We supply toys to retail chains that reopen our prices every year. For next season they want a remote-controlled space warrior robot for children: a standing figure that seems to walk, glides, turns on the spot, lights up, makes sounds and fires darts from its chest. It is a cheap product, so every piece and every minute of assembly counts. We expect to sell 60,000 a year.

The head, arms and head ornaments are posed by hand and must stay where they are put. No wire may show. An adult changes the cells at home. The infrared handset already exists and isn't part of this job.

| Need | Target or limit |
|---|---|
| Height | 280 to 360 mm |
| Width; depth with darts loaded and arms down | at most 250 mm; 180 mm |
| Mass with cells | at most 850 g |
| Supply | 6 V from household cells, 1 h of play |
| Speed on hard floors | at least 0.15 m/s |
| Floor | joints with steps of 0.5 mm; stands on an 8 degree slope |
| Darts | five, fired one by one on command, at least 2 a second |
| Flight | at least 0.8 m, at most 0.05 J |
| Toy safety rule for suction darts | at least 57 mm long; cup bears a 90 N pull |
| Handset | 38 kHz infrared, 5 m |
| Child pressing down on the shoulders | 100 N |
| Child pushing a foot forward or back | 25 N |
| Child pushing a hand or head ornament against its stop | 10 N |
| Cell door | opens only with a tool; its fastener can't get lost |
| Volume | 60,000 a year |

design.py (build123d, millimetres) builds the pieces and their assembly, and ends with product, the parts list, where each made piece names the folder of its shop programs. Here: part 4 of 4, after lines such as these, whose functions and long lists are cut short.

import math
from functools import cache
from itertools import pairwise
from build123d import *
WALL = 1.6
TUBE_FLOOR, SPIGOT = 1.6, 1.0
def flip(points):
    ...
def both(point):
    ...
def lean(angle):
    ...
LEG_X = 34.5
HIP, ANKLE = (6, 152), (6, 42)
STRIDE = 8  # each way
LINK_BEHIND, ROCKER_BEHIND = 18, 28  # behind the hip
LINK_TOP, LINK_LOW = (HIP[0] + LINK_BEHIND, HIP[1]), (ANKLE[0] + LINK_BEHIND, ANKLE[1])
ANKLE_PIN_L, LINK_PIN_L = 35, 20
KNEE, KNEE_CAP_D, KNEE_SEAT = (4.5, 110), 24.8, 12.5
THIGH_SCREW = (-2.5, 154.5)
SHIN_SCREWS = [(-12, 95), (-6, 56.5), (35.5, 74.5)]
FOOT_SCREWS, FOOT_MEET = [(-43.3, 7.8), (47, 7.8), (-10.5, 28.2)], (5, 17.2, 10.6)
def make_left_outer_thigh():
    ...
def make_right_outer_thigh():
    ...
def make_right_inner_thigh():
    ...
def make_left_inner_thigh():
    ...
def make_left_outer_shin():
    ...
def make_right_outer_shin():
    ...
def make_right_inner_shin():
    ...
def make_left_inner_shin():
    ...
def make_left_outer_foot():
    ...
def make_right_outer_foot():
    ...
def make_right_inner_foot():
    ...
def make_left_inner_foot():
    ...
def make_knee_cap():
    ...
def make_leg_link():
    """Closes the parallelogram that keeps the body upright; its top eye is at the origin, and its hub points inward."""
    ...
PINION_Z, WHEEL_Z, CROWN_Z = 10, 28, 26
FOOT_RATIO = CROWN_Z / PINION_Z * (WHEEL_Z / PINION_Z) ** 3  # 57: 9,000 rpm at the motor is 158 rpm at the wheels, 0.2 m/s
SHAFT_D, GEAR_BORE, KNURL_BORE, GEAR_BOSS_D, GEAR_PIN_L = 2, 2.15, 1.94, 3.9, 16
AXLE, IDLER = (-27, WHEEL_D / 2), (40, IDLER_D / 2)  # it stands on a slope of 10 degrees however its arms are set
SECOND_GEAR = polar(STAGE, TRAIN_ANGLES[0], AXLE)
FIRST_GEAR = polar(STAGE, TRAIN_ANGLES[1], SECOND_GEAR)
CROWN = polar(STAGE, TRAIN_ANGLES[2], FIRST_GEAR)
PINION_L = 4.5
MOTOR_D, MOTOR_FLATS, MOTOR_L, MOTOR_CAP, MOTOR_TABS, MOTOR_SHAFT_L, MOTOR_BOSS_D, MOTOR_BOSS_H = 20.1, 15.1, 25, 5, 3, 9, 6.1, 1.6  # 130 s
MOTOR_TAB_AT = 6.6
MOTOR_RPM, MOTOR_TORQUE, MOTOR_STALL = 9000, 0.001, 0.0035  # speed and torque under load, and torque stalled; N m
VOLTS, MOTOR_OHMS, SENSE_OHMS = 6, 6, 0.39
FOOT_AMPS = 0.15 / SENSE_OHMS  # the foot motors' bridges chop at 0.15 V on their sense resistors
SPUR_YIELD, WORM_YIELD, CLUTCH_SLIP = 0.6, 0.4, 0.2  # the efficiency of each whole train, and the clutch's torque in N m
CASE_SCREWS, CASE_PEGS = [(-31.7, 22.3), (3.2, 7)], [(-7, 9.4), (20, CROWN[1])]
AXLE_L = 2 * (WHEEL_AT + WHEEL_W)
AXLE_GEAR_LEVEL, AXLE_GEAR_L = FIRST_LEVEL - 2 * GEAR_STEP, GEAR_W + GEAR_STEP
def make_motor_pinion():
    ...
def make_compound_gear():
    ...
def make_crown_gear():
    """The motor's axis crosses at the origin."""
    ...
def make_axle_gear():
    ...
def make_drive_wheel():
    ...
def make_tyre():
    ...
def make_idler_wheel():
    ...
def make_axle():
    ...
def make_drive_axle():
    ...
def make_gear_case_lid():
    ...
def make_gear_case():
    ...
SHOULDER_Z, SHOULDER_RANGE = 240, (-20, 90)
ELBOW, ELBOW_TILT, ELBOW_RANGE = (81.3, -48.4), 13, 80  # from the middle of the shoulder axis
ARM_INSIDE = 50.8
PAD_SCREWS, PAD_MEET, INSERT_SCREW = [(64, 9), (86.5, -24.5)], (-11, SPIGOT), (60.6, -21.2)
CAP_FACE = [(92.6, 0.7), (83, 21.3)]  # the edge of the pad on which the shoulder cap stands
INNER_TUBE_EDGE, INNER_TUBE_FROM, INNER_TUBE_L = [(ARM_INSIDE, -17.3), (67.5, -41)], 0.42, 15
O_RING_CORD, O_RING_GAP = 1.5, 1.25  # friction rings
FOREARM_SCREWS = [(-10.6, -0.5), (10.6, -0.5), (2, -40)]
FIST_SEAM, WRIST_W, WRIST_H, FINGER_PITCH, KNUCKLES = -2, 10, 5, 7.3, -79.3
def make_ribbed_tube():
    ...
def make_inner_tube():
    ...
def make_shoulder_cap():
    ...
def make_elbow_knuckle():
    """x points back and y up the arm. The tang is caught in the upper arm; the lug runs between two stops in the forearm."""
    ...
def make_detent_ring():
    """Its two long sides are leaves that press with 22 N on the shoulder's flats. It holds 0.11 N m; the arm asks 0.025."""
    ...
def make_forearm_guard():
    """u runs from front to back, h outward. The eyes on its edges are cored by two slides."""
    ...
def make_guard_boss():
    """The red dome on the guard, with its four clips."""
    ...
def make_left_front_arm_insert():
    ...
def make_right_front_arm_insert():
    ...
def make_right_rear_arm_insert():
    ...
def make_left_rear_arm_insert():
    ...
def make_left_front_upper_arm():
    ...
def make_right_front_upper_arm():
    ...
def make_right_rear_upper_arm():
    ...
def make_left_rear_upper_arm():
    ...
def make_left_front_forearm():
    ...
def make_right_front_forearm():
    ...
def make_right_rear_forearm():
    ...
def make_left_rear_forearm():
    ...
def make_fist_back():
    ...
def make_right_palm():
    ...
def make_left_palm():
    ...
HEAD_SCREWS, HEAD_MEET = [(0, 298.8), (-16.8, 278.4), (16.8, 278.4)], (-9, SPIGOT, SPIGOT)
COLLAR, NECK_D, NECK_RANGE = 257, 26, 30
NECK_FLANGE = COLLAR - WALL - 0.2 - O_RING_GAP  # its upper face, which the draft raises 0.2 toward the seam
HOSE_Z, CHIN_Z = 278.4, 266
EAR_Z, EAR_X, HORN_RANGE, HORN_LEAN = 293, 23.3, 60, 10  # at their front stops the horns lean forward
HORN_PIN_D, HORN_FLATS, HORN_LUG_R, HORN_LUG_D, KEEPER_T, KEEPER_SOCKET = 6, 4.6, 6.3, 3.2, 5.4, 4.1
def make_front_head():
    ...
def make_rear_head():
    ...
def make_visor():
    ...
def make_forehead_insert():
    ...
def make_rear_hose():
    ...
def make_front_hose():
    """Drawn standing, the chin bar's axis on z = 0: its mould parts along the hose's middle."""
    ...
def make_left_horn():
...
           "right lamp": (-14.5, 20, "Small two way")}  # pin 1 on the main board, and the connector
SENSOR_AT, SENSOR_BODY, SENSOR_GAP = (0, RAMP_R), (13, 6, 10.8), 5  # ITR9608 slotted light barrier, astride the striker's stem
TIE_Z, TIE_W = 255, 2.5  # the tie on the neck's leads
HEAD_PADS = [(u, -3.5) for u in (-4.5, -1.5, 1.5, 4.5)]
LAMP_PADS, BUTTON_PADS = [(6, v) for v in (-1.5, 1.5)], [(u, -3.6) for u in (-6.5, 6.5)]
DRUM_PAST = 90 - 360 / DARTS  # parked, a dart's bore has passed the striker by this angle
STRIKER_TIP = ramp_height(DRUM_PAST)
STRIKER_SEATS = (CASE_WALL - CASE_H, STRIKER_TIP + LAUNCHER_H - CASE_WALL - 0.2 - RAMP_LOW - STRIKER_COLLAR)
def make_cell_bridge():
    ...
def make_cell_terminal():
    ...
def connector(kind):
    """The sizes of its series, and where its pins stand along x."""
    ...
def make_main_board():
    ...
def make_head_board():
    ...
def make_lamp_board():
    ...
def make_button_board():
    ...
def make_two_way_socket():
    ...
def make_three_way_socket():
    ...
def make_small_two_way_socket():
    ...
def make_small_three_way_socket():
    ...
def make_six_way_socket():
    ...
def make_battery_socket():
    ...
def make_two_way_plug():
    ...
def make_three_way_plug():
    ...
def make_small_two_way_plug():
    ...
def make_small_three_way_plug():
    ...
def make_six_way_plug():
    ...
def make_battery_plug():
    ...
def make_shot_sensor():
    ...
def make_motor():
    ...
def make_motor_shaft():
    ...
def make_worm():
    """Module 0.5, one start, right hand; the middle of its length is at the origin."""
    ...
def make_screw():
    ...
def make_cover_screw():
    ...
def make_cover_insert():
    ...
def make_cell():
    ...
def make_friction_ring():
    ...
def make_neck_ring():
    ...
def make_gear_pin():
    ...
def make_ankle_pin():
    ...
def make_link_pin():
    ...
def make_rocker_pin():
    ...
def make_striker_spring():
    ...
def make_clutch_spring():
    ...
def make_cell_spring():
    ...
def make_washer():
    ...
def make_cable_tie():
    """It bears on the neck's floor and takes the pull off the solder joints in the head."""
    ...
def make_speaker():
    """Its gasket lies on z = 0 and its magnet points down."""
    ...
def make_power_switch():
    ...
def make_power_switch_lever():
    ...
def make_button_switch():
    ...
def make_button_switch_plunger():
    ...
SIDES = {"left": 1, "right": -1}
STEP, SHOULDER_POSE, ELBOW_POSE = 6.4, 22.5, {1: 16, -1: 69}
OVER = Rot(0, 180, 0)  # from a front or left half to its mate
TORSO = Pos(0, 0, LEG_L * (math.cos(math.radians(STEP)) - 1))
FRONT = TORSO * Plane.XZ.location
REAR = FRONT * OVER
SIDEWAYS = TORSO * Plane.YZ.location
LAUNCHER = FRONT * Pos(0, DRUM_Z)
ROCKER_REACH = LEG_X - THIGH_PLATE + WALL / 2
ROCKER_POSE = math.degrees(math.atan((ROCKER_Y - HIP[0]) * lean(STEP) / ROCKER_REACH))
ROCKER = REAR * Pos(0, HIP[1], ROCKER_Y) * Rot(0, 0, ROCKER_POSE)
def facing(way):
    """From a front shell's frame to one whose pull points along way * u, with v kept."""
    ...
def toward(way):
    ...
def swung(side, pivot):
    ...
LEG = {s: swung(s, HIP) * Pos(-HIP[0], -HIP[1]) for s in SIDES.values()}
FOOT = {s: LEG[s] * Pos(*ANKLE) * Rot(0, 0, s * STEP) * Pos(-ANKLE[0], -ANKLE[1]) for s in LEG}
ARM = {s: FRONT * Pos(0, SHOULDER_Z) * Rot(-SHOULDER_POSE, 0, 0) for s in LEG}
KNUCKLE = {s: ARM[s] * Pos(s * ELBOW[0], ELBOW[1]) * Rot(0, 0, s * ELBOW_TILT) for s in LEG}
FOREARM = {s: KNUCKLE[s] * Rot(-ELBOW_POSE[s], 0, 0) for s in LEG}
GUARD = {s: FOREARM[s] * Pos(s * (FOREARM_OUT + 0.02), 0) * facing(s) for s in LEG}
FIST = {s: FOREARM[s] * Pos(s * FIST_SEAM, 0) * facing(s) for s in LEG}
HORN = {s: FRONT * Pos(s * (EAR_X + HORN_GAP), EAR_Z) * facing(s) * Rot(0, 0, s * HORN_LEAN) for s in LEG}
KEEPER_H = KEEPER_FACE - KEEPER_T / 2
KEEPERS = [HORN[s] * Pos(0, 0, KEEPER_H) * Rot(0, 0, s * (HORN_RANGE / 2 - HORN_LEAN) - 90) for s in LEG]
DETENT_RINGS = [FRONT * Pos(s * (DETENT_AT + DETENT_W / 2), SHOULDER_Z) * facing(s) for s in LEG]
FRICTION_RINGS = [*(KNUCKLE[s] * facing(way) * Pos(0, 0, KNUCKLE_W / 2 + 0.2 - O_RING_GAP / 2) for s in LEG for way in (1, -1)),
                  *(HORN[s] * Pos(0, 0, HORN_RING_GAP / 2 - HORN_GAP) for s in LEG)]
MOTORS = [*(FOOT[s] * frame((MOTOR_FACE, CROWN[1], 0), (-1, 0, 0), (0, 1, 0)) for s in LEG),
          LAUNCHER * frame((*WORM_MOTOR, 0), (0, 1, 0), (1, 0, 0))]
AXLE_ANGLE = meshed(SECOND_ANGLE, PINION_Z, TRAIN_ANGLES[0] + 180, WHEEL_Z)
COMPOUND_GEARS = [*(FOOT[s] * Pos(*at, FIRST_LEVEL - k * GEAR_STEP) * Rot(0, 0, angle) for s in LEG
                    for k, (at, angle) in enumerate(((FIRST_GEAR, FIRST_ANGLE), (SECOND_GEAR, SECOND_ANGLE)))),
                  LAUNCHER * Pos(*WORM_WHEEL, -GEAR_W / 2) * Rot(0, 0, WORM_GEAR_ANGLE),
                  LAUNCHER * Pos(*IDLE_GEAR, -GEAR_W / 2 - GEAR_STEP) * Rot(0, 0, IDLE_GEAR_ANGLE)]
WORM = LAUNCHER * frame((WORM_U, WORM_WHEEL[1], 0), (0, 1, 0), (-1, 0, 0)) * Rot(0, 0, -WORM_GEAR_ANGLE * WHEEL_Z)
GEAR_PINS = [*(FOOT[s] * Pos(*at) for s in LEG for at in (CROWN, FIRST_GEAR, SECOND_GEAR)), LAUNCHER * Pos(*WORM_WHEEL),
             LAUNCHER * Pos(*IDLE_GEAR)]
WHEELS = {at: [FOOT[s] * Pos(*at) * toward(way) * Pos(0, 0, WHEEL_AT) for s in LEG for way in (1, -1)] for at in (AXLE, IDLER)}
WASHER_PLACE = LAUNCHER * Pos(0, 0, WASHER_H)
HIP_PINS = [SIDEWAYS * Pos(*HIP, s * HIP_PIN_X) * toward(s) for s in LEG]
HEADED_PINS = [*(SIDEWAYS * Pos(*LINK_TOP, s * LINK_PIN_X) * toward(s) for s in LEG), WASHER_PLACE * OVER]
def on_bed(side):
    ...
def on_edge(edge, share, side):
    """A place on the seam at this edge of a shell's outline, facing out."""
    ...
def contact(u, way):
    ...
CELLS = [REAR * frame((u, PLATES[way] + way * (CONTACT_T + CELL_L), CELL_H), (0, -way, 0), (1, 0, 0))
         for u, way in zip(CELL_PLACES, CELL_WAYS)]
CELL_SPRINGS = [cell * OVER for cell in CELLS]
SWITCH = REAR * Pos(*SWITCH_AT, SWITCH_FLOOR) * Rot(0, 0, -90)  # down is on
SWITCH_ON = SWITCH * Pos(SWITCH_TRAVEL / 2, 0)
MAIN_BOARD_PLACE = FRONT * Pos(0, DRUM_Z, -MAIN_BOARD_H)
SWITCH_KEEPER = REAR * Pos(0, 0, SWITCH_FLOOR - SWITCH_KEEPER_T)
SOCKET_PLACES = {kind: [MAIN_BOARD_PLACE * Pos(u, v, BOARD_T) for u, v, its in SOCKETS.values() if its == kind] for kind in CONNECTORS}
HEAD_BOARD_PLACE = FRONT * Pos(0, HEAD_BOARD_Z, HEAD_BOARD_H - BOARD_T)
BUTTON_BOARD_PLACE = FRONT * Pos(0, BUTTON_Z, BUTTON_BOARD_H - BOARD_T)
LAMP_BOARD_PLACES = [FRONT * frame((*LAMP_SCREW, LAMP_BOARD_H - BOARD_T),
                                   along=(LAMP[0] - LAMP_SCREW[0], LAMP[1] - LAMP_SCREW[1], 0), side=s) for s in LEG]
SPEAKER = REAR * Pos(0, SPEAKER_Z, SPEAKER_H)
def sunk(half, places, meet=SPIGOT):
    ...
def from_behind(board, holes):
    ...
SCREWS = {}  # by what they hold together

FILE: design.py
for name, s in SIDES.items():
    inward = flip if s > 0 else list  # the halves that take the heads are mirrored on the left
    SCREWS |= {f"{name} gearbox": sunk(FOOT[s], CASE_SCREWS),
               f"{name} foot": [sunk(FOOT[s] * toward(-s), [at], meet)[0] for at, meet in zip(inward(FOOT_SCREWS), FOOT_MEET)],
               f"{name} shin": sunk(LEG[s] * toward(-s), inward(SHIN_SCREWS)),
               f"{name} thigh": sunk(LEG[s] * toward(s), flip(inward([THIGH_SCREW]))),
               f"{name} insert": sunk(ARM[s] * OVER, inward([INSERT_SCREW])),
               f"{name} upper arm": [sunk(ARM[s] * OVER, [at], meet)[0] for at, meet in zip(inward(PAD_SCREWS), PAD_MEET)],
               f"{name} forearm": sunk(FOREARM[s] * OVER, inward(FOREARM_SCREWS)),
               f"{name} horn": [HORN[s] * Pos(0, 0, KEEPER_H - KEEPER_T / 2) * OVER]}
SCREWS |= {"head": [sunk(REAR, [at], meet)[0] for at, meet in zip(HEAD_SCREWS, HEAD_MEET)],
           "head board": from_behind(HEAD_BOARD_PLACE, HEAD_BOARD_HOLES),
           "launcher": sunk(LAUNCHER * OVER, flip(LAUNCHER_SCREWS)),
           "launcher feet": from_behind(LAUNCHER * Pos(0, 0, LAUNCHER_H - WALL), LAUNCHER_FEET),
           "drum": sunk(LAUNCHER, [(0, 0)], STUB_END),
           "ring": from_behind(FRONT * Pos(0, 0, RING_SEAT), both(RING_SCREW)),
           "lamps": [board * OVER for board in LAMP_BOARD_PLACES],
           "button board": from_behind(BUTTON_BOARD_PLACE, BUTTON_BOARD_HOLES),
           "switch": from_behind(SWITCH_KEEPER, SWITCH_SCREWS),
           "main board": [MAIN_BOARD_PLACE * Pos(*at, BOARD_T) for at in MAIN_BOARD_HOLES],
           "torso": [screw for at, meet in {**TORSO_SCREWS, LUGS[0]: -SPIGOT}.items() for screw in sunk(REAR, both(at), -meet)]}


if __name__ == "__main__":
    assembly = Compound(children=[
        FRONT * make_front_torso(),  # Front torso-1
        REAR * make_rear_torso(),  # Rear torso-1
        FRONT * make_left_chest_panel(),  # Left chest panel-1
        FRONT * make_right_chest_panel(),  # Right chest panel-1
        FRONT * make_launcher_ring(),  # Launcher ring-1
        FRONT * Pos(0, 0, BELLY_H) * make_button_bezel(),  # Button bezel-1
        FRONT * Pos(0, BUTTON_Z, BUTTON_SEAT) * make_belly_button(),  # Belly button-1
        FRONT * Pos(0, 0, CROTCH_H) * make_buckle(),  # Buckle-1
        REAR * Pos(0, 0, PACK_H) * make_backpack_cover(),  # Backpack cover-1
        REAR * Pos(0, COVER_SCREW_Z, PACK_H + WALL) * make_cover_screw(),  # Cover screw-1
        REAR * Pos(0, COVER_SCREW_Z, INSERT_H) * make_cover_insert(),  # Cover insert-1
        *[place * make_cell() for place in CELLS],  # Cell
        *[contact(k * CELL_PITCH, way) * make_cell_bridge() for k, way in BRIDGES],  # Cell bridge
        *[contact(u, 1) * make_cell_terminal() for u in (CELL_PLACES[0], CELL_PLACES[-1])],  # Cell terminal
        *[place * make_cell_spring() for place in CELL_SPRINGS],  # Cell spring
        SWITCH * make_power_switch(),  # Power switch-1
        SWITCH * Pos(SWITCH_TRAVEL, 0) * make_power_switch_lever(),  # Power switch lever-1
        SWITCH_ON * Pos(0, 0, SWITCH_H + 0.2) * Rot(0, 0, 90) * make_switch_knob(),  # Switch knob-1
        SWITCH_KEEPER * make_switch_keeper(),  # Switch keeper-1
        MAIN_BOARD_PLACE * make_main_board(),  # Main board-1
        *[place * make_two_way_socket() for place in SOCKET_PLACES["Two way"]],  # Two way socket
        *[place * make_two_way_plug() for place in SOCKET_PLACES["Two way"]],  # Two way plug
        SOCKET_PLACES["Three way"][0] * make_three_way_socket(),  # Three way socket-1
        SOCKET_PLACES["Three way"][0] * make_three_way_plug(),  # Three way plug-1
        *[place * make_small_two_way_socket() for place in SOCKET_PLACES["Small two way"]],  # Small two way socket
        *[place * make_small_two_way_plug() for place in SOCKET_PLACES["Small two way"]],  # Small two way plug
        SOCKET_PLACES["Small three way"][0] * make_small_three_way_socket(),  # Small three way socket-1
        SOCKET_PLACES["Small three way"][0] * make_small_three_way_plug(),  # Small three way plug-1
        SOCKET_PLACES["Six way"][0] * make_six_way_socket(),  # Six way socket-1
        SOCKET_PLACES["Six way"][0] * make_six_way_plug(),  # Six way plug-1
        SOCKET_PLACES["Battery"][0] * make_battery_socket(),  # Battery socket-1
        SOCKET_PLACES["Battery"][0] * make_battery_plug(),  # Battery plug-1
        MAIN_BOARD_PLACE * Pos(*SENSOR_AT, BOARD_T) * make_shot_sensor(),  # Shot sensor-1
        *[place * make_lamp_board() for place in LAMP_BOARD_PLACES],  # Lamp board
        BUTTON_BOARD_PLACE * make_button_board(),  # Button board-1
        BUTTON_BOARD_PLACE * Pos(0, 0, BOARD_T) * make_button_switch(),  # Button switch-1
        BUTTON_BOARD_PLACE * Pos(0, 0, BOARD_T) * make_button_switch_plunger(),  # Button switch plunger-1
        # launcher
        LAUNCHER * make_launcher_case(),  # Launcher case-1
        LAUNCHER * OVER * make_launcher_lid(),  # Launcher lid-1
        WORM * make_worm(),  # Worm-1
        LAUNCHER * make_main_gear(),  # Main gear-1
        LAUNCHER * make_clutch_dog(),  # Clutch dog-1
        LAUNCHER * Pos(0, 0, DOG_END) * make_clutch_spring(),  # Clutch spring-1
        LAUNCHER * make_ramp_wheel(),  # Ramp wheel-1
        WASHER_PLACE * make_washer(),  # Washer-1
        LAUNCHER * Pos(0, 0, DRUM_BACK) * make_dart_grip(),  # Dart grip-1
        LAUNCHER * Pos(0, 0, DRUM_BACK) * make_drum(),  # Drum-1
        LAUNCHER * Pos(0, 0, STRIKER_TIP) * facing(-1) * make_striker(),  # Striker-1
        LAUNCHER * Pos(0, RAMP_R, STRIKER_SEATS[0]) * make_striker_spring(),  # Striker spring-1
        *[LAUNCHER * Pos(*at, DART_TAIL) * facing(-1) * make_dart_shaft() for at in DART_PLACES],  # Dart shaft
        *[LAUNCHER * Pos(*at, DART_TIP) * OVER * make_dart_cup() for at in DART_PLACES],  # Dart cup
        # head
        FRONT * make_front_head(),  # Front head-1
        REAR * make_rear_head(),  # Rear head-1
        FRONT * make_visor(),  # Visor-1
        FRONT * make_forehead_insert(),  # Forehead insert-1
        TORSO * Pos(0, 0, CHIN_Z) * make_front_hose(),  # Front hose-1
        REAR * make_rear_hose(),  # Rear hose-1
        HEAD_BOARD_PLACE * make_head_board(),  # Head board-1
        SPEAKER * make_speaker(),  # Speaker-1
        TORSO * Pos(0, 0, NECK_FLANGE + O_RING_GAP / 2) * make_neck_ring(),  # Neck ring-1
        FRONT * Pos(0, TIE_Z) * make_cable_tie(),  # Cable tie-1
        HORN[1] * make_left_horn(),  # Left horn-1
        HORN[-1] * make_right_horn(),  # Right horn-1
        *[place * make_horn_keeper() for place in KEEPERS],  # Horn keeper
        # arms
        *[place * make_detent_ring() for place in DETENT_RINGS],  # Detent ring
        ARM[1] * make_left_front_arm_insert(),  # Left front arm insert-1
        ARM[1] * OVER * make_left_rear_arm_insert(),  # Left rear arm insert-1
        ARM[-1] * make_right_front_arm_insert(),  # Right front arm insert-1
        ARM[-1] * OVER * make_right_rear_arm_insert(),  # Right rear arm insert-1
        ARM[1] * make_left_front_upper_arm(),  # Left front upper arm-1
        ARM[1] * OVER * make_left_rear_upper_arm(),  # Left rear upper arm-1
        ARM[-1] * make_right_front_upper_arm(),  # Right front upper arm-1
        ARM[-1] * OVER * make_right_rear_upper_arm(),  # Right rear upper arm-1
        *[ARM[s] * on_edge(CAP_FACE, 0.5, s) * make_shoulder_cap() for s in LEG],  # Shoulder cap
        *[ARM[s] * toward(way) * on_bed(s * way) * make_ribbed_tube() for s in LEG for way in (1, -1)],  # Ribbed tube
        *[ARM[s] * on_edge(INNER_TUBE_EDGE, INNER_TUBE_FROM, s) * make_inner_tube() for s in LEG],  # Inner tube
        *[KNUCKLE[s] * facing(1) * make_elbow_knuckle() for s in LEG],  # Elbow knuckle
        *[place * make_friction_ring() for place in FRICTION_RINGS],  # Friction ring
        FOREARM[1] * make_left_front_forearm(),  # Left front forearm-1
        FOREARM[1] * OVER * make_left_rear_forearm(),  # Left rear forearm-1
        FOREARM[-1] * make_right_front_forearm(),  # Right front forearm-1
        FOREARM[-1] * OVER * make_right_rear_forearm(),  # Right rear forearm-1
        *[GUARD[s] * make_forearm_guard() for s in LEG],  # Forearm guard
        *[GUARD[s] * make_guard_boss() for s in LEG],  # Guard boss
        *[FIST[s] * make_fist_back() for s in LEG],  # Fist back
        FIST[1] * OVER * make_left_palm(),  # Left palm-1
        FIST[-1] * OVER * make_right_palm(),  # Right palm-1
        # legs
        SIDEWAYS * Pos(0, HIP[1]) * make_hip_block(),  # Hip block-1
        ROCKER * make_pelvis_rocker(),  # Pelvis rocker-1
        REAR * Pos(0, HIP[1], HIP_BLOCK_Y[1] - ROCKER_PIN_SEAT) * make_rocker_pin(),  # Rocker pin-1
        *[place * make_hip_pin() for place in HIP_PINS],  # Hip pin
        *[place * make_headed_pin() for place in HEADED_PINS],  # Headed pin
        LEG[1] * make_left_outer_thigh(),  # Left outer thigh-1
        LEG[1] * OVER * make_left_inner_thigh(),  # Left inner thigh-1
        LEG[-1] * OVER * make_right_outer_thigh(),  # Right outer thigh-1
        LEG[-1] * make_right_inner_thigh(),  # Right inner thigh-1
        LEG[1] * make_left_outer_shin(),  # Left outer shin-1
        LEG[1] * OVER * make_left_inner_shin(),  # Left inner shin-1
        LEG[-1] * OVER * make_right_outer_shin(),  # Right outer shin-1
        LEG[-1] * make_right_inner_shin(),  # Right inner shin-1
        *[LEG[s] * Pos(*KNEE) * toward(way * s) * Pos(0, 0, KNEE_SEAT) * make_knee_cap() for s in LEG for way in (1, -1)],  # Knee cap
        *[swung(s, LINK_TOP) * toward(-s) * make_leg_link() for s in LEG],  # Leg link
        *[FOOT[s] * Pos(*ANKLE, -ANKLE_PIN_L / 2) * make_ankle_pin() for s in LEG],  # Ankle pin
        *[FOOT[s] * Pos(*LINK_LOW, -LINK_PIN_L / 2) * make_link_pin() for s in LEG],  # Link pin
        FOOT[1] * make_left_outer_foot(),  # Left outer foot-1
        FOOT[1] * OVER * make_left_inner_foot(),  # Left inner foot-1
        FOOT[-1] * OVER * make_right_outer_foot(),  # Right outer foot-1
        FOOT[-1] * make_right_inner_foot(),  # Right inner foot-1
        # drives
        *[FOOT[s] * OVER * make_gear_case() for s in LEG],  # Gear case
        *[FOOT[s] * make_gear_case_lid() for s in LEG],  # Gear case lid
        *[place * make_motor() for place in MOTORS],  # Motor
        *[place * make_motor_shaft() for place in MOTORS],  # Motor shaft
        *[place * Pos(0, 0, MOTOR_SHAFT_L - PINION_L) * make_motor_pinion() for place in MOTORS[:2]],  # Motor pinion
        *[FOOT[s] * Pos(*CROWN) * make_crown_gear() for s in LEG],  # Crown gear
        *[place * make_compound_gear() for place in COMPOUND_GEARS],  # Compound gear
        *[FOOT[s] * Pos(*AXLE, AXLE_GEAR_LEVEL) * Rot(0, 0, AXLE_ANGLE) * make_axle_gear() for s in LEG],  # Axle gear
        *[place * Pos(0, 0, -GEAR_PIN_L / 2) * make_gear_pin() for place in GEAR_PINS],  # Gear pin
        *[FOOT[s] * Pos(*AXLE, -AXLE_L / 2) * make_drive_axle() for s in LEG],  # Drive axle
        *[FOOT[s] * Pos(*IDLER, -AXLE_L / 2) * make_axle() for s in LEG],  # Axle
        *[place * make_drive_wheel() for place in WHEELS[AXLE]],  # Drive wheel
        *[place * make_tyre() for place in WHEELS[AXLE]],  # Tyre
        *[place * make_idler_wheel() for place in WHEELS[IDLER]],  # Idler wheel
        *[place * make_screw() for places in SCREWS.values() for place in places],  # Screw
    ])

    RED, BLACK, SILVER, MILKY, NATURAL = "#d9261f plastic", "#202020 plastic", "chrome", "#f4f0f4 plastic", "#eeeadc plastic"
    HANDED = lambda *parts: [f"{hand} {part}" for part in parts for hand in ("Left", "Right")]
    MADE = [("ABS", RED, ["Front torso", "Rear torso", "Front head", "Rear head", "Belly button", "Switch knob", "Drum",
                          "Guard boss",
                          *HANDED("front upper arm", "rear upper arm", "front forearm", "rear forearm", "outer shin",
                                  "inner shin")]),
            ("ABS", BLACK, ["Launcher ring", "Button bezel", "Backpack cover", "Forehead insert", "Front hose", "Rear hose",
                            "Forearm guard", "Fist back", "Hip block", "Leg link", "Gear case", "Gear case lid",
                            "Launcher case", "Launcher lid", "Switch keeper", *HANDED("horn", "front arm insert", "rear arm insert", "palm",
                                "outer thigh", "inner thigh", "outer foot", "inner foot")]),
            ("ABS", SILVER, ["Buckle", "Shoulder cap", "Ribbed tube", "Inner tube", "Knee cap"]),
            ("PS", MILKY, ["Visor", *HANDED("chest panel")]),
            ("acetal (POM)", NATURAL,
             ["Main gear", "Clutch dog", "Ramp wheel", "Horn keeper", "Detent ring", "Pelvis rocker", "Motor pinion",
              "Crown gear", "Compound gear", "Axle gear", "Drive wheel", "Idler wheel"]),
            ("acetal (POM)", RED, ["Elbow knuckle"]), ("acetal (POM)", BLACK, ["Striker"]), ("PP", "#f08a10 plastic", ["Dart shaft"]),
            ("TPE", "#ff6f8a plastic", ["Dart cup"]), ("TPE", "black rubber", ["Tyre", "Dart grip"]),
            ("steel DC01", "nickel", ["Cell bridge", "Cell terminal"]), ("spring steel", "nickel", ["Cell spring"]),
            ("spring steel", "steel", ["Striker spring", "Clutch spring"]),
            ("cold-heading steel C10C", "nickel", ["Headed pin", "Axle", "Drive axle"]), ("bolt steel 23MnB4", "nickel", ["Hip pin"]),
            ("FR4", "green", ["Main board", "Head board", "Lamp board", "Button board"])]
    pieces = {name: {"folder": name.lower().replace(" ", "_"), "material": material, "finish": finish}
              for material, finish, names in MADE for name in names}
    pieces["Detent ring"]["flexible"] = True
    motor = "small brushed DC motor 130, 6 V, 12500 rpm, knurled shaft"
    slide = "slide switch SPDT, 12.7 x 6.9, 4 mm travel, lever 4"  # 3 A
    tact = "tactile switch 6 x 6 x 5, through-hole, 1.6 N"
    pieces |= {"Screw": {"bought": "TAPPING 2.6x8"}, "Cover insert": {"bought": "INSERT M3x4"},
               "Cover screw": {"bought": "captive pan head screw with waisted shank, DIN 7964 M3 x 8, cross recess", "material": "steel",
                               "finish": "nickel", "grams": 0.6,
                               "threads": [{"male": True, "d": 3, "pitch": 0.5, "from": [0, 0, COVER_THREAD_L - COVER_SCREW_L],
                                            "to": [0, 0, -COVER_SCREW_L]}]},
               "Shot sensor": {"bought": "slotted light barrier ITR9608, 5 mm gap", "material": "PA6", "finish": BLACK, "grams": 0.6},
               "Cell": {"bought": "CELL AA", "grams": 23},
               "Friction ring": {"bought": "ORING 6x1.5"}, "Washer": {"bought": "ISO7089 M3"},
               "Neck ring": {"bought": "ORING 22x1.5"},  # 50 Shore and greased, so that the head turns with 0.25 N m
               "Gear pin": {"bought": "ISO2338 2x16"}, "Ankle pin": {"bought": "ISO2338 3x35"},
               "Link pin": {"bought": "ISO2338 3x20"}, "Rocker pin": {"bought": "ISO2338 3x20"},
               "Motor": {"bought": motor, "material": "steel", "finish": "zinc steel", "grams": 16.6},
               "Motor shaft": {"bought": motor, "material": "steel", "finish": "steel", "grams": 0.3},
               "Worm": {"bought": "plastic worm, module 0.5, one start, 7 x 9, for a 2 mm shaft", "material": "acetal (POM)",
                        "finish": NATURAL, "grams": 0.3},
               "Cable tie": {"bought": "cable tie 2.5 x 80, cut short", "material": "PA6", "finish": NATURAL, "grams": 0.1},
               "Speaker": {"bought": "mylar loudspeaker 26 x 5, 8 ohm, 0.5 W", "material": "steel", "finish": "zinc steel",
                           "grams": 4.6},
               "Power switch": {"bought": slide, "material": "steel", "finish": "zinc steel", "grams": 1.4},
               "Power switch lever": {"bought": slide, "material": "PA6", "finish": BLACK, "grams": 0.1},
               "Button switch": {"bought": tact, "material": "PA6", "finish": BLACK, "grams": 0.25},
               "Button switch plunger": {"bought": tact, "material": "PA6", "finish": BLACK, "grams": 0.03}}
    for kind, (series, ways) in CONNECTORS.items():
        code, amps = {"ZH": ("ZR-3.4", 1), "PH": ("PH", 2), "XH": ("XH", 3)}[series]
        for part, name, grams in (("socket", f"B{ways}B-{code} header", 0.03), ("plug", f"{series} plug, {ways} crimp contacts", 0.025)):
            pieces[f"{kind} {part}"] = {"bought": f"JST {name}, {amps} A", "material": "PA6", "finish": NATURAL,
                                        "grams": round(grams * ways * amps, 2)}

    def one(*names):
        return [f"{name}-1" for name in names]

    def some(name, *numbers):
        return [f"{name}-{n}" for n in numbers]

    def screws(*groups):
        return [f"Screw-{n}" for n,
                group in enumerate((group for group, places in SCREWS.items() for _ in places), 1) if group in groups]

    def spot(place, *at):
        return [round(c, 3) for c in (place * Pos(*at)).position]

    def aim(place, *way):
        return [round(c, 5) for c in ((place * Pos(*way or (0, 0, 1))).position - place.position).normalized()]

    def joint(name, on, place, kind="hinge", **more):
        """The body of that name turns about, or slides along, the place's z."""
        joints.append({"name": name, "type": kind, "on": on, "moves": name, "at": spot(place, 0, 0), "axis": aim(place), **more})

    def stop(name, end, *copies):
        stops.append({"joint": name, "at": next(j for j in joints if j["name"] == name)["range"][end], "between": list(copies)})

    def train(names, copies, ratios):
        couples.extend({"follows": b, "drive": a, "ratio": ratio, "between": [second, first]}
                       for (a, b), (first, second), ratio in zip(pairwise(names), pairwise(copies), ratios))

    def rating(ratio, share, amps=VOLTS / MOTOR_OHMS):
        return {"rated": round(MOTOR_TORQUE * ratio * share, 3), "peak": round(MOTOR_STALL * amps * MOTOR_OHMS / VOLTS * ratio * share, 3),
                "speed": round(6 * MOTOR_RPM / ratio)}

    def put(copies, place, travel=60, way=(0, 0, 1)):
        return {"put": [copies] if isinstance(copies, str) else copies, "from": aim(place, *way), "travel": travel}

    def group(name, first, *steps):
        order.append({"group": name, "steps": [{"put": [first] if isinstance(first, str) else first}, *steps]})
        return f"@{name}"

    bodies, joins, joints, stops, loops, couples, drives, order, bends = {"torso": []}, [], [], [], [], [], [], [], []
    STEP_UP, hanging = -WHEEL_Z / PINION_Z, {}

    # legs and feet; the legs have no motor of their own: they swing when one foot drives ahead of the other
    for k, (hand, s) in enumerate(SIDES.items()):
        n, a, b, name = k + 1, 2 * k + 1, 2 * k + 2, hand.title()
        outside, between_legs, shoe = LEG[s] * toward(s), LEG[s] * toward(-s), FOOT[s]
        outer_thigh, inner_thigh, outer_shin, inner_shin, outer_foot, inner_foot = one(*(f"{name} {half} {part}"
                for part in ("thigh", "shin", "foot") for half in ("outer", "inner")))
        pins, gears = some("Gear pin", 3 * k + 1, 3 * k + 2, 3 * k + 3), [f"Axle gear-{n}", *some("Compound gear", b, a),
                f"Crown gear-{n}", f"Motor pinion-{n}"]
        drive_axle, idler_axle = f"Drive axle-{n}", f"Axle-{n}"
        shafts = [f"{hand} {part}" for part in ("axle", "second gear", "first gear", "crown gear", "rotor")]
        bodies |= {f"{hand} leg": [outer_thigh, inner_thigh, outer_shin, inner_shin, *some("Knee cap", a, b), f"Ankle pin-{n}",
                                   *screws(f"{hand} shin", f"{hand} thigh")],
                   f"{hand} link": [f"Leg link-{n}"],
                   f"{hand} foot": [outer_foot, inner_foot, f"Gear case-{n}", f"Gear case lid-{n}", f"Motor-{n}", f"Link pin-{n}",
                                    *pins, *screws(f"{hand} foot", f"{hand} gearbox")],
                   f"{hand} idler": [idler_axle, *some("Idler wheel", a, b)],
                   **{shaft: [gear] for shaft, gear in zip(shafts, gears)}}
        bodies[shafts[0]] += [drive_axle, *some("Drive wheel", a, b), *some("Tyre", a, b)]
        bodies[shafts[-1]] += [f"Motor shaft-{n}"]
        joins += [[outer_shin, outer_thigh, "glue"], [inner_shin, inner_thigh, "glue"], [f"Knee cap-{a}", outer_thigh, "glue"],
                  [f"Knee cap-{b}", inner_thigh, "glue"],
                  [gears[-1], f"Motor shaft-{n}", "press"], [gears[0], drive_axle, "press"],
                  [f"Hip pin-{n}", "Hip block-1", "press"], [f"Headed pin-{n}", "Hip block-1", "press"],
                  *(join for m in (a, b)
                    for join in ([f"Drive wheel-{m}", drive_axle, "press"], [f"Idler wheel-{m}", idler_axle, "press"],
                                 [f"Tyre-{m}", f"Drive wheel-{m}", "press"]))]
        swing = [round(s * STEP - STRIDE, 1), round(s * STEP + STRIDE, 1)]
        joint(f"{hand} leg", "torso", LEG[s] * Pos(*HIP), range=swing)
        joint(f"{hand} foot", f"{hand} leg", shoe * Pos(*ANKLE), range=[-swing[1], -swing[0]])
        joint(f"{hand} link", "torso", swung(s, LINK_TOP), range=swing)
        for end in (0, 1):
            stop(f"{hand} leg", end, inner_thigh, f"Headed pin-{n}")
        loops += [{"between": [f"{hand} link", f"{hand} foot"], "at": spot(shoe, *LINK_LOW), "axis": aim(shoe)},
                  {"type": "slot", "between": ["rocker", f"{hand} leg"],
                   "at": spot(ROCKER, -s * ROCKER_REACH / math.cos(math.radians(ROCKER_POSE)), 0), "axis": aim(ROCKER),
                   "along": aim(ROCKER, 1, 0)}]
        for shaft, place in zip([*shafts, f"{hand} idler"], [*(shoe * Pos(*at) for at in (AXLE, SECOND_GEAR, FIRST_GEAR, CROWN)),
                                                             MOTORS[k], shoe * Pos(*IDLER)]):
            joint(shaft, f"{hand} foot", place)
        train(shafts, gears, [STEP_UP] * 3 + [CROWN_Z / PINION_Z])
        drives.append({"joint": shafts[0], "by": [f"Motor-{n}", f"Motor shaft-{n}"], **rating(FOOT_RATIO, SPUR_YIELD, FOOT_AMPS)})

        axle = group(f"{hand} axle", drive_axle, put(gears[0], shoe * OVER, 20))
        motor = group(f"{hand} motor", [f"Motor-{n}", f"Motor shaft-{n}"], put(gears[-1], MOTORS[k], 10))
        wheels = [group(f"wheel {m}", f"Drive wheel-{m}", put(f"Tyre-{m}", WHEELS[AXLE][m - 1], 10)) for m in (a, b)]
        gearbox = group(f"{hand} gearbox", f"Gear case-{n}", put(pins, shoe, 25),
                        *(put(part, shoe, 40)
                          for part in (axle, gears[1], gears[2], motor, gears[3], f"Gear case lid-{n}", screws(f"{hand} gearbox"),
                                       idler_axle)),
                        *(put(part, shoe * toward(way), 15) for m, wheel, way in zip((a, b), wheels, (1, -1))
                          for part in (wheel, f"Idler wheel-{m}")))
        shod = group(f"{hand} foot", outer_foot,
                     *(put(part, between_legs)
                       for part in (gearbox, f"Link pin-{n}", f"Leg link-{n}", inner_foot, screws(f"{hand} foot"),
                                    f"Ankle pin-{n}")))
        outer_half = group(f"{hand} outer leg", outer_thigh, put(outer_shin, outside, 30))
        inner_half = group(f"{hand} inner leg", inner_thigh, put(inner_shin, between_legs, 30), put(f"Knee cap-{b}", between_legs, 30))
        hanging[hand] = [*(put(part, outside) for part in (inner_half, f"Hip pin-{n}", shod, f"Headed pin-{n}", outer_half,
                                                           screws(f"{hand} thigh"), f"Knee cap-{a}")),
                         put(screws(f"{hand} shin"), between_legs, 25)]
    bodies["rocker"] = one("Pelvis rocker")
    rock = math.degrees(math.atan(ROCKER_BEHIND * lean(STRIDE) / ROCKER_REACH))
    joint("rocker", "torso", ROCKER, "turn-slide",
          range={"turn": [round(-rock - ROCKER_POSE, 1), round(rock - ROCKER_POSE, 1)], "slide": [-0.2, 0.2]})
    # Each leg is built on the hip block, so that the ram has the bare pins before it, and is closed only then.
    # The driver reaches the second leg's shin screws past the first leg, which is swung to one stop and then to the other.
    joins.append([*one("Rocker pin", "Hip block"), "press"])
    pelvis = group("pelvis", "Hip block-1", put("Rocker pin-1", REAR, 20), put("Pelvis rocker-1", REAR, 25), *hanging["right"],
                   *hanging["left"])

    # arms and horns
    for k, (hand, s) in enumerate(SIDES.items()):
        n, a, b, name = k + 1, 2 * k + 1, 2 * k + 2, hand.title()
        front_insert, rear_insert, front_arm, rear_arm, front_forearm, rear_forearm = one(*(f"{name} {half} {part}"
                for part in ("arm insert", "upper arm", "forearm") for half in ("front", "rear")))
        cap, knuckle, guard, boss, back, tube, detent, keeper = (f"{part}-{n}"
                for part in ("Shoulder cap", "Elbow knuckle", "Forearm guard", "Guard boss", "Fist back", "Inner tube",
                             "Detent ring", "Horn keeper"))
        palm, antenna, horn_ring = *one(f"{name} palm", f"{name} horn"), f"Friction ring-{4 + n}"
        bodies |= {f"{hand} upper arm": [front_insert, rear_insert, front_arm, rear_arm, cap, knuckle, tube,
                                         *some("Ribbed tube", a, b), *some("Friction ring", a, b),
                                         *screws(f"{hand} insert", f"{hand} upper arm")],
                   f"{hand} forearm": [front_forearm, rear_forearm, guard, boss, back, palm, *screws(f"{hand} forearm")],
                   f"{hand} horn": [antenna, keeper, horn_ring, *screws(f"{hand} horn")]}
        joins += [[f"Ribbed tube-{a}", front_arm, "glue"], [f"Ribbed tube-{b}", rear_arm, "glue"], [tube, front_insert, "glue"],
                  [boss, guard, "glue"], [palm, back, "glue"],
                  [cap, front_arm, "glue"], [guard, front_forearm, "glue"]]
        bends += [[detent, front_insert], [detent, rear_insert]]
        joint(f"{hand} upper arm", "torso", ARM[s] * Pos(s * ARM_INSIDE, 0) * facing(-1),
              range=[end - SHOULDER_POSE for end in SHOULDER_RANGE], holds_by=[detent, front_insert])
        joint(f"{hand} forearm", f"{hand} upper arm", KNUCKLE[s] * facing(-1), range=[-ELBOW_POSE[s], ELBOW_RANGE - ELBOW_POSE[s]],
              holds_by=[f"Friction ring-{a}", front_forearm])
        joint(f"{hand} horn", "head", HORN[s] * toward(-s), range=[0, HORN_RANGE], holds_by=[horn_ring, "Front head-1"])
        for part, mover, ends in (("upper arm", (rear_insert, front_insert), one("Rear torso", "Front torso")),
                                  ("forearm", (knuckle, knuckle), (front_forearm, rear_forearm)),
                                  ("horn", (keeper, keeper), one("Rear head", "Front head"))):
            for end in (0, 1):
                stop(f"{hand} {part}", end, mover[end], ends[end])

        elbow = group(f"{hand} elbow", knuckle,
                      *(put(f"Friction ring-{m}", KNUCKLE[s] * facing(way), 10) for m, way in ((a, 1), (b, -1))))
        parts = [elbow, group(f"{hand} fist", back, put(palm, FIST[s] * OVER, 20)),
                 group(f"{hand} guard", guard, put(boss, GUARD[s], 20))]
        lower = group(f"{hand} forearm", rear_forearm, *(put(part, FOREARM[s], 40) for part in parts[:2]),
                      put(front_forearm, FOREARM[s], 40), put(screws(f"{hand} forearm"), FOREARM[s] * OVER))
        insert = group(f"{hand} insert", rear_insert, put(front_insert, ARM[s], 30),
                       put(screws(f"{hand} insert"), ARM[s] * OVER, 40), put(tube, ARM[s] * on_edge(INNER_TUBE_EDGE, 0, s), 30),
                       put(detent, ARM[s] * facing(-s), 20))
        group(f"{hand} arm", rear_arm, put(insert, ARM[s]), put(lower, ARM[s], 120), put(cap, ARM[s]), put(front_arm, ARM[s], 120),
              put(screws(f"{hand} upper arm"), ARM[s] * OVER), put(parts[2], GUARD[s], 20),
              *(put(f"Ribbed tube-{m}", ARM[s] * toward(way) * on_bed(s * way), 40) for m, way in ((a, 1), (b, -1))))
        group(f"{hand} horn", antenna, *(put(part, HORN[s] * OVER, 20) for part in (horn_ring, keeper, screws(f"{hand} horn"))))

    # head
    bodies["head"] = [*one("Front head", "Rear head", "Visor", "Forehead insert", "Front hose", "Rear hose", "Head board",
                           "Speaker", "Neck ring", "Cable tie"), *screws("head", "head board")]
    joins += [[part, "Front head-1", "glue"] for part in one("Visor", "Forehead insert", "Front hose")]
    joins += [[part, "Rear head-1", "glue"] for part in one("Rear hose", "Speaker")]
    joint("head", "torso", TORSO * Pos(0, 0, COLLAR), range=[-NECK_RANGE, NECK_RANGE], holds_by=one("Neck ring", "Front torso"))
    for end in (0, 1):
        stop("head", end, *one("Front head", "Front torso"))
    back_of_head = group("back of head", "Rear head-1", put("Speaker-1", FRONT, 30), put("Rear hose-1", REAR, 40))
    whole_head = group("head", "Front head-1", *(put(part, FRONT, 40) for part in one("Forehead insert", "Front hose")),
                  {"put": one("Cable tie"), "in_place": "tied"},
                       *(put(part, REAR)
                         for part in ("Visor-1", "Head board-1", screws("head board"), "@left horn", "@right horn", back_of_head,
                                      screws("head"))), {"put": one("Neck ring"), "in_place": "opened"})

    # launcher
    shafts, gears = ["drum", "idle gear", "worm gear", "launcher rotor"], ["Main gear-1", "Compound gear-6", "Compound gear-5",
            "Worm-1"]
    bodies |= {shaft: [gear] for shaft, gear in zip(shafts, gears)} | {"striker": one("Striker")}
    bodies["drum"] += [*one("Drum", "Dart grip", "Ramp wheel", "Clutch dog", "Clutch spring", "Washer"), "Headed pin-3",
                       *screws("drum")]
    bodies["launcher rotor"] += ["Motor shaft-3"]
    joins += [["Worm-1", "Motor shaft-3", "press"], ["Headed pin-3", "Ramp wheel-1", "press"]]
    for shaft, place in zip(shafts, (LAUNCHER * OVER, LAUNCHER * Pos(*IDLE_GEAR), LAUNCHER * Pos(*WORM_WHEEL), MOTORS[2])):
        joint(shaft, "torso", place)
    train(shafts, gears, [MAIN_Z / PINION_Z, STEP_UP, -WHEEL_Z])
    drives.append({"joint": "drum", "by": ["Motor-3", "Motor shaft-3"], **rating(LAUNCHER_RATIO, WORM_YIELD), "peak": CLUTCH_SLIP})
    joint("striker", "torso", LAUNCHER * Pos(0, RAMP_R), "slide",
          range=[round(RAMP_LOW - STROKE - 0.4 - STRIKER_TIP, 2), round(RAMP_LOW - STRIKER_TIP, 2)])
    followers = [{"joint": "striker", "between": one("Striker", "Ramp wheel"), "toward": 1}]
    for n, at in enumerate(DART_PLACES, 1):
        bodies[f"dart {n}"] = [f"Dart shaft-{n}", f"Dart cup-{n}"]
        joins.append([*bodies[f"dart {n}"], "overmould"])
        joint(f"dart {n}", "drum", LAUNCHER * Pos(*at), "slide", range=[0, 60], comes_out=True,
              holds_by=[f"Dart shaft-{n}", "Dart grip-1"])
        followers.append({"joint": f"dart {n}", "between": [f"Dart shaft-{n}", "Striker-1"], "pushed": True})
        group(f"dart {n}", f"Dart shaft-{n}", {"put": [f"Dart cup-{n}"], "in_place": "poured"})
    motor = group("launcher motor", ["Motor-3", "Motor shaft-3"], put("Worm-1", MOTORS[2], 12))
    launcher = group("launcher", "Launcher case-1", put("Ramp wheel-1", FRONT, 40),
                     *(put(part, REAR)
                       for part in (*one("Striker", "Striker spring", "Clutch spring", "Clutch dog"), some("Gear pin", 7, 8),
                                    gears[2], motor, gears[1], gears[0], "Launcher lid-1", screws("launcher"), "Washer-1",
                                    "Headed pin-3")))

    # torso
    bodies["button"] = one("Belly button", "Button switch plunger")  # the button only rests on the plunger, and has 0.3 of play
    bodies["switch"] = one("Power switch lever", "Switch knob")
    sprung = list(zip([*some("Cell bridge", 3, 2, 1), "Cell terminal-2"], some("Cell spring", 1, 2, 3, 4)))
    contacts = ["Cell terminal-1",
                *(group(f"contact {n}", plate, put(spring, CELLS[n - 1], 10)) for n, (plate, spring) in enumerate(sprung, 1))]
    joins += [*([spring, plate, "solder"] for plate, spring in sprung),
              *([plate, "Rear torso-1", "glue"] for plate in ("Cell terminal-1", *dict(sprung)))]
    joins += [*([part, "Front torso-1", "glue"] for part in one("Left chest panel", "Right chest panel", "Button bezel", "Buckle")),
              [*one("Button switch", "Button board"), "solder"],
              [*one("Shot sensor", "Main board"), "solder"], [*one("Cover insert", "Rear torso"), "press"]]  # the insert is pressed in hot
    sockets, plugs = ([f"{kind} {part}-{n}" for kind, places in SOCKET_PLACES.items() for n in range(1, len(places) + 1)]
                      for part in ("socket", "plug"))
    joins += [join for header, housing in zip(sockets, plugs)
              for join in ([header, "Main board-1", "solder"], [housing, header, "press"])]
    main_board = group("main board", "Main board-1", put([*sockets, "Shot sensor-1"], FRONT, 10))
    joint("button", "torso", BUTTON_BOARD_PLACE * OVER, "slide", range=[0, BUTTON_TRAVEL],
          holds_by=one("Button switch", "Button switch plunger"))
    joint("switch", "torso", SWITCH_ON * facing(-1), "slide", range=[0, SWITCH_TRAVEL],
          holds_by=one("Power switch", "Power switch lever"))
    button_board = group("button board", "Button board-1", put(one("Button switch", "Button switch plunger"), FRONT, 10))
    chest = group("chest", "Front torso-1", *(put(part, FRONT, 40) for part in one("Launcher ring", "Button bezel", "Buckle")),
                  *(put(part, REAR)
                    for part in (screws("ring"), one("Left chest panel", "Right chest panel"), "Belly button-1", button_board,
                                 some("Lamp board", 1, 2), screws("button board", "lamps"), launcher, screws("launcher feet"))),
                  *(put(part, FRONT, 30) for part in ("Dart grip-1", "Drum-1", screws("drum"))))
    order += [{"put": one("Rear torso")}, *(put(part, REAR, 30) for part in contacts), put("Cover insert-1", REAR, 30),
              *(put(part, FRONT) for part in ("Switch knob-1", one("Power switch", "Power switch lever"), "Switch keeper-1",
                                              screws("switch"), main_board, screws("main board"))),
              *(put(part, FRONT, 150) for part in (pelvis, "@left arm", "@right arm", whole_head)),
              put(plugs, FRONT, 30), put(chest, FRONT, 70),  # the chest's leads are long enough for it to be held that far off
              put(screws("torso"), REAR, 80), *(put(cell, REAR, 30) for cell in some("Cell", 1, 2, 3, 4)),
              {"put": one("Backpack cover"), "path": [[0, 0, -HOOK_REACH - 0.2], [0, 30, 0]]}, put("Cover screw-1", REAR, 30),
              *(put(f"@dart {n + 1}", FRONT, 70) for n in range(DARTS))]

    def bend(end, near, toward, radius):
        """The point and the direction with which a lead, running from end to near, has turned toward the next point."""
        way, onward = (near - end).normalized(), (toward - near).normalized()
        turn, aside = math.radians(way.get_angle(onward)), (onward - way * way.dot(onward)).normalized()
        return near + (way * math.sin(turn) + aside * (1 - math.cos(turn))) * radius, onward

    def wire(colour, *points, d=0.9):
        """A lead through points (body, place, u, v, h), which leaves both its ends square: 28 AWG, or 24 AWG if d is 1.2."""
        on, at = [p[0] for p in points], [Vector(spot(*p[1:])) for p in points]
        (first, onward), (last, back) = bend(*at[:3], 4 * d), bend(*at[:-4:-1], 4 * d)
        on, at = [on[0], on[1], *on[1:-1], on[-2], on[-1]], [*at[:2], first, *at[2:-2], last, *at[-2:]]
        ways = [(b - a).normalized() for a, b in pairwise(at)]
        ways = [ways[0], ways[0], onward, *(a + b for a, b in pairwise(ways[2:-2])), -back, ways[-1], ways[-1]]
        return {"d": d, "finish": f"{colour} plastic",
                "through": [[body, *([round(c, 3) for c in v] for v in (here, way.normalized()))]
                            for body, here, way in zip(on, at, ways)]}

    def run(body, place, *points):
        return [(body, place, *p) for p in points]

    def lead(name, pin):
        """Where a lead leaves its plug; pin 0 is the first, and -1 the last."""
        u, v, kind = SOCKETS[name]
        size, pins = connector(kind)
        return run("torso", MAIN_BOARD_PLACE, *((u + pins[pin], v, BOARD_T + h) for h in (size["socket"] - 0.6, size["plug"] + 0.1)))

    def landing(body, place, at, face=0.0, way=-1):
        return run(body, place, *((*at, face + way * h) for h in (0.5, 0)))

    # 6 V, 0.8 A in play and 2.1 A when all motors start at once: four AA cells, the 3 A slide switch that cuts all, a 3 A plug,
    # a 2 A resettable fuse and a polarity guard.
    # 3.3 V, 45 mA: a low-drop regulator behind its own diode and 220 uF, for controller, sound memory, receiver, sensor and visor lamps.
    # Foot motors, 6 ohm: the two bridges of a DRV8847, by a pair of leads through each hip. Each bridge holds its motor to 0.385 A,
    # 0.9 W stalled. The controller reads both currents and shuts off a foot that stays at the limit for a second;
    # it ramps every start, stop and reversal over 0.3 s: 0.7 m/s2, a third of what would tip the robot.
    # Launcher motor, 1 A as it starts: a MOSFET, by the "launcher" pair; the clutch slips before it can stall.
    # The shot sensor on the main board sees the striker's stem leave at each shot, and the controller parks the drum just after it.
    # Speaker: 2 MB of sound memory, the controller's converter and an LM386. Chest lamps and belly button: a pair of leads each.
    # After 3 idle minutes one output shuts off chest lamps, bridges, amplifier and sensor; the receiver's 0.5 mA is all that stays.
    # Speaker, visor lamps and receiver: six leads up the neck. The handset that commands the receiver is left out.
    # The chest's four pairs are about 120 mm long, so that they are plugged in with the torso open; they fold into flanks and belt.
    # A bead of hot melt beside each solder joint takes the lead's pull; it isn't drawn
    tail = CONTACT_T / 2, CONTACT_W / 2 + TAIL_L
    cables = [wire("red", *run("torso", contact(CELL_PLACES[0], 1), (0, tail[1], tail[0]), (0, tail[1] + 4, tail[0])),
                   *run("torso", FRONT, (-30, 199, -17), (-33, 213, -8), (-37, 219, -8)), *landing("torso", SWITCH, (0, 0), -3.2), d=1.2),
              wire("red", *lead("battery", 0), *run("torso", FRONT, (-31, 208, -7.5), (-35.5, 214, -11)),
                   *landing("torso", SWITCH, (SWITCH_PIN_PITCH, 0), -3.2), d=1.2),
              wire("black", *lead("battery", 1), *run("torso", FRONT, (-19, 194, -9.5), (-13, 190, -13), (-4, 191, -18), (10, 192, -21)),
                   *run("torso", contact(CELL_PLACES[-1], 1), (0, tail[1] + 1, tail[0]), (0, tail[1], tail[0])), d=1.2)]
    for pin, (colour, d) in enumerate((("red", -1), ("black", 1))):
        for k, (hand, s) in enumerate(SIDES.items()):
            cables += [wire(colour, *lead(f"{hand} motor", pin),
                            *run("torso", FRONT, (s * 18 + d, 197, -13 + d), (s * 24, 184, -13 + d), (s * 32, 174, -14 + d),
                                 (s * LEG_X, 163, -15 + d)),
                            *run(f"{hand} leg", LEG[s], (15, 148, d), (11, 125, 3 * d), (15, 100, d), (14, 85, d), (12, 66, 3 * d)),
                            *run(f"{hand} foot", FOOT[s], (15, 46, d), (16, 37, 3 * d), (22, 32.5, 6.5 * d), (30, 29.6, 8.7 * d),
                                 (34, 26, 9.9 * d), (39, 22.5, 9.6 * d), (43.5, CROWN[1] + 3 + d * 2, 6 * d)),
                            *landing(f"{hand} foot", MOTORS[k], (d * MOTOR_TAB_AT, 0), -MOTOR_L - MOTOR_TABS)),
                       wire(colour, *lead(f"{hand} lamp", pin),
                            *run("torso", FRONT, (s * 26 + d, 222, -11), (s * 27 + d, 204, -4), (s * 27 + d, 198, 3), (s * 28 + d, 205, 8),
                                 (s * 28 + d, 240, 5), (s * 28.5 + d, 246, 10), (s * 29 + d, 240, 16)),
                            *landing("torso", LAMP_BOARD_PLACES[k], LAMP_PADS[pin]))]
        cables += [wire(colour, *lead("launcher", -pin),
                        *run("torso", FRONT, (-6 + d, 195, -12), (-9 + d, 184, -20), (-12 + d, 181, -33), (-10 + d, 173, -40),
                             (-1, 168 + d, -40), (9 + d, 172, -35), (9 + d, 178, -24), (WORM_U + 5 * d, 176, -14),
                             (WORM_U + d * MOTOR_TAB_AT, 167, -11.2), (WORM_U + d * MOTOR_TAB_AT, 163.5, -7)),
                        *landing("torso", MOTORS[2], (d * MOTOR_TAB_AT, 0), -MOTOR_L - MOTOR_TABS)),
                   wire("white", *lead("button", -pin),
                        *run("torso", FRONT, (-4, 198 + d, -13.5), (12, 193 + d, -13), (18 + d, 182, -9), (28, 177 + d, -5), (37 + d, 175, 4),
                             (29, 177 + d, 11), (17, 179 + d, 13),
                             (5 + 4 * d, 178.5, 15.5)), *landing("torso", BUTTON_BOARD_PLACE, BUTTON_PADS[pin]))]
    for pin, colour in enumerate(("red", "black", "yellow", "orange", "blue", "blue")):
        u = pin - 2.5
        pad = (HEAD_BOARD_PLACE, HEAD_PADS[pin]) if pin < len(HEAD_PADS) else (SPEAKER, (2.7 * (4.5 - pin), -8.2), -3.7)
        cables.append(wire(colour, *lead("head", pin), *run("torso", FRONT, (1.5 * u + 11, 245, -10.5), (1.1 * u + 3, 247, -3)),
                           *run("head", FRONT, (1.1 * u, TIE_Z - 3, 0), (1.1 * u, TIE_Z + 3, 0),
                                (1.2 * u, 268, 2.5 if pin < len(HEAD_PADS) else 1)), *landing("head", *pad)))

    volley = []  # the drum cocks the striker, and each dart flies as it comes in line
    for shot in range(DARTS):
        lined_up, dart = (shot + 1) * 360 / DARTS - DRUM_PAST, (2 + shot) % DARTS + 1
        volley += [{"move": {"drum": lined_up - 1}, "seconds": 0.3, "steady": True},
                   {"move": {"drum": lined_up + DRUM_PAST, f"dart {dart}": 60}, "seconds": 0.1, "steady": True}]

    product = {
        "name": "Space warrior remote-controlled robot", "yearly": 60000,
        "pieces": pieces, "bodies": bodies, "joins": joins, "joints": joints, "stops": stops, "loops": loops,
        "couples": couples, "followers": followers, "bends": bends, "drives": drives, "cables": cables, "order": order,
        "springs": [{"copy": "Striker spring-1", "from": ["torso", spot(LAUNCHER, 0, RAMP_R, STRIKER_SEATS[0])],
                     "to": ["striker", spot(LAUNCHER, 0, RAMP_R, STRIKER_SEATS[1])]}],
        "rolls": {"along": [0, -1, 0], "wheels": [[f"{hand} {shaft}", f"{wheel}-{2 * k + 1}"] for k, hand in enumerate(SIDES)
                                                  for shaft, wheel in (("axle", "Tyre"), ("idler", "Idler wheel"))]},
        "tools": [{"on": "Drum-1", "at": spot(LAUNCHER, 0, 0, DRUM_FACE),
                   "payload_kg": 0.005},  # five darts; the fists are moulded shut and carry nothing
                  *({"on": f"Fist back-{n}", "at": spot(FIST[s], 0, KNUCKLES), "payload_kg": 0} for n, s in enumerate(LEG, 1))],
        "spec": {"grams": 720, "volts": VOLTS},
        # Head, horns and arms are set by hand, and in a step one foot rolls while the other stands.
        "show": [{"light": True, "seconds": 0.4},
                 {"move": {"roll": 40, "left leg": 2 * STEP, "head": 25, "left upper arm": 45, "right upper arm": -22.5},
                  "seconds": 1.2},
                 {"move": {"roll": 80, "left leg": 0, "head": -25, "left upper arm": -22.5, "right upper arm": 45, "left horn": 35,
                           "right horn": 35}, "seconds": 1.2},
                 {"move": {"roll": 100, "left leg": STEP, "head": 0, "left upper arm": 0, "right upper arm": 0, "left forearm": 55,
                           "right forearm": -45}, "seconds": 1.1},
                 *volley],
    }
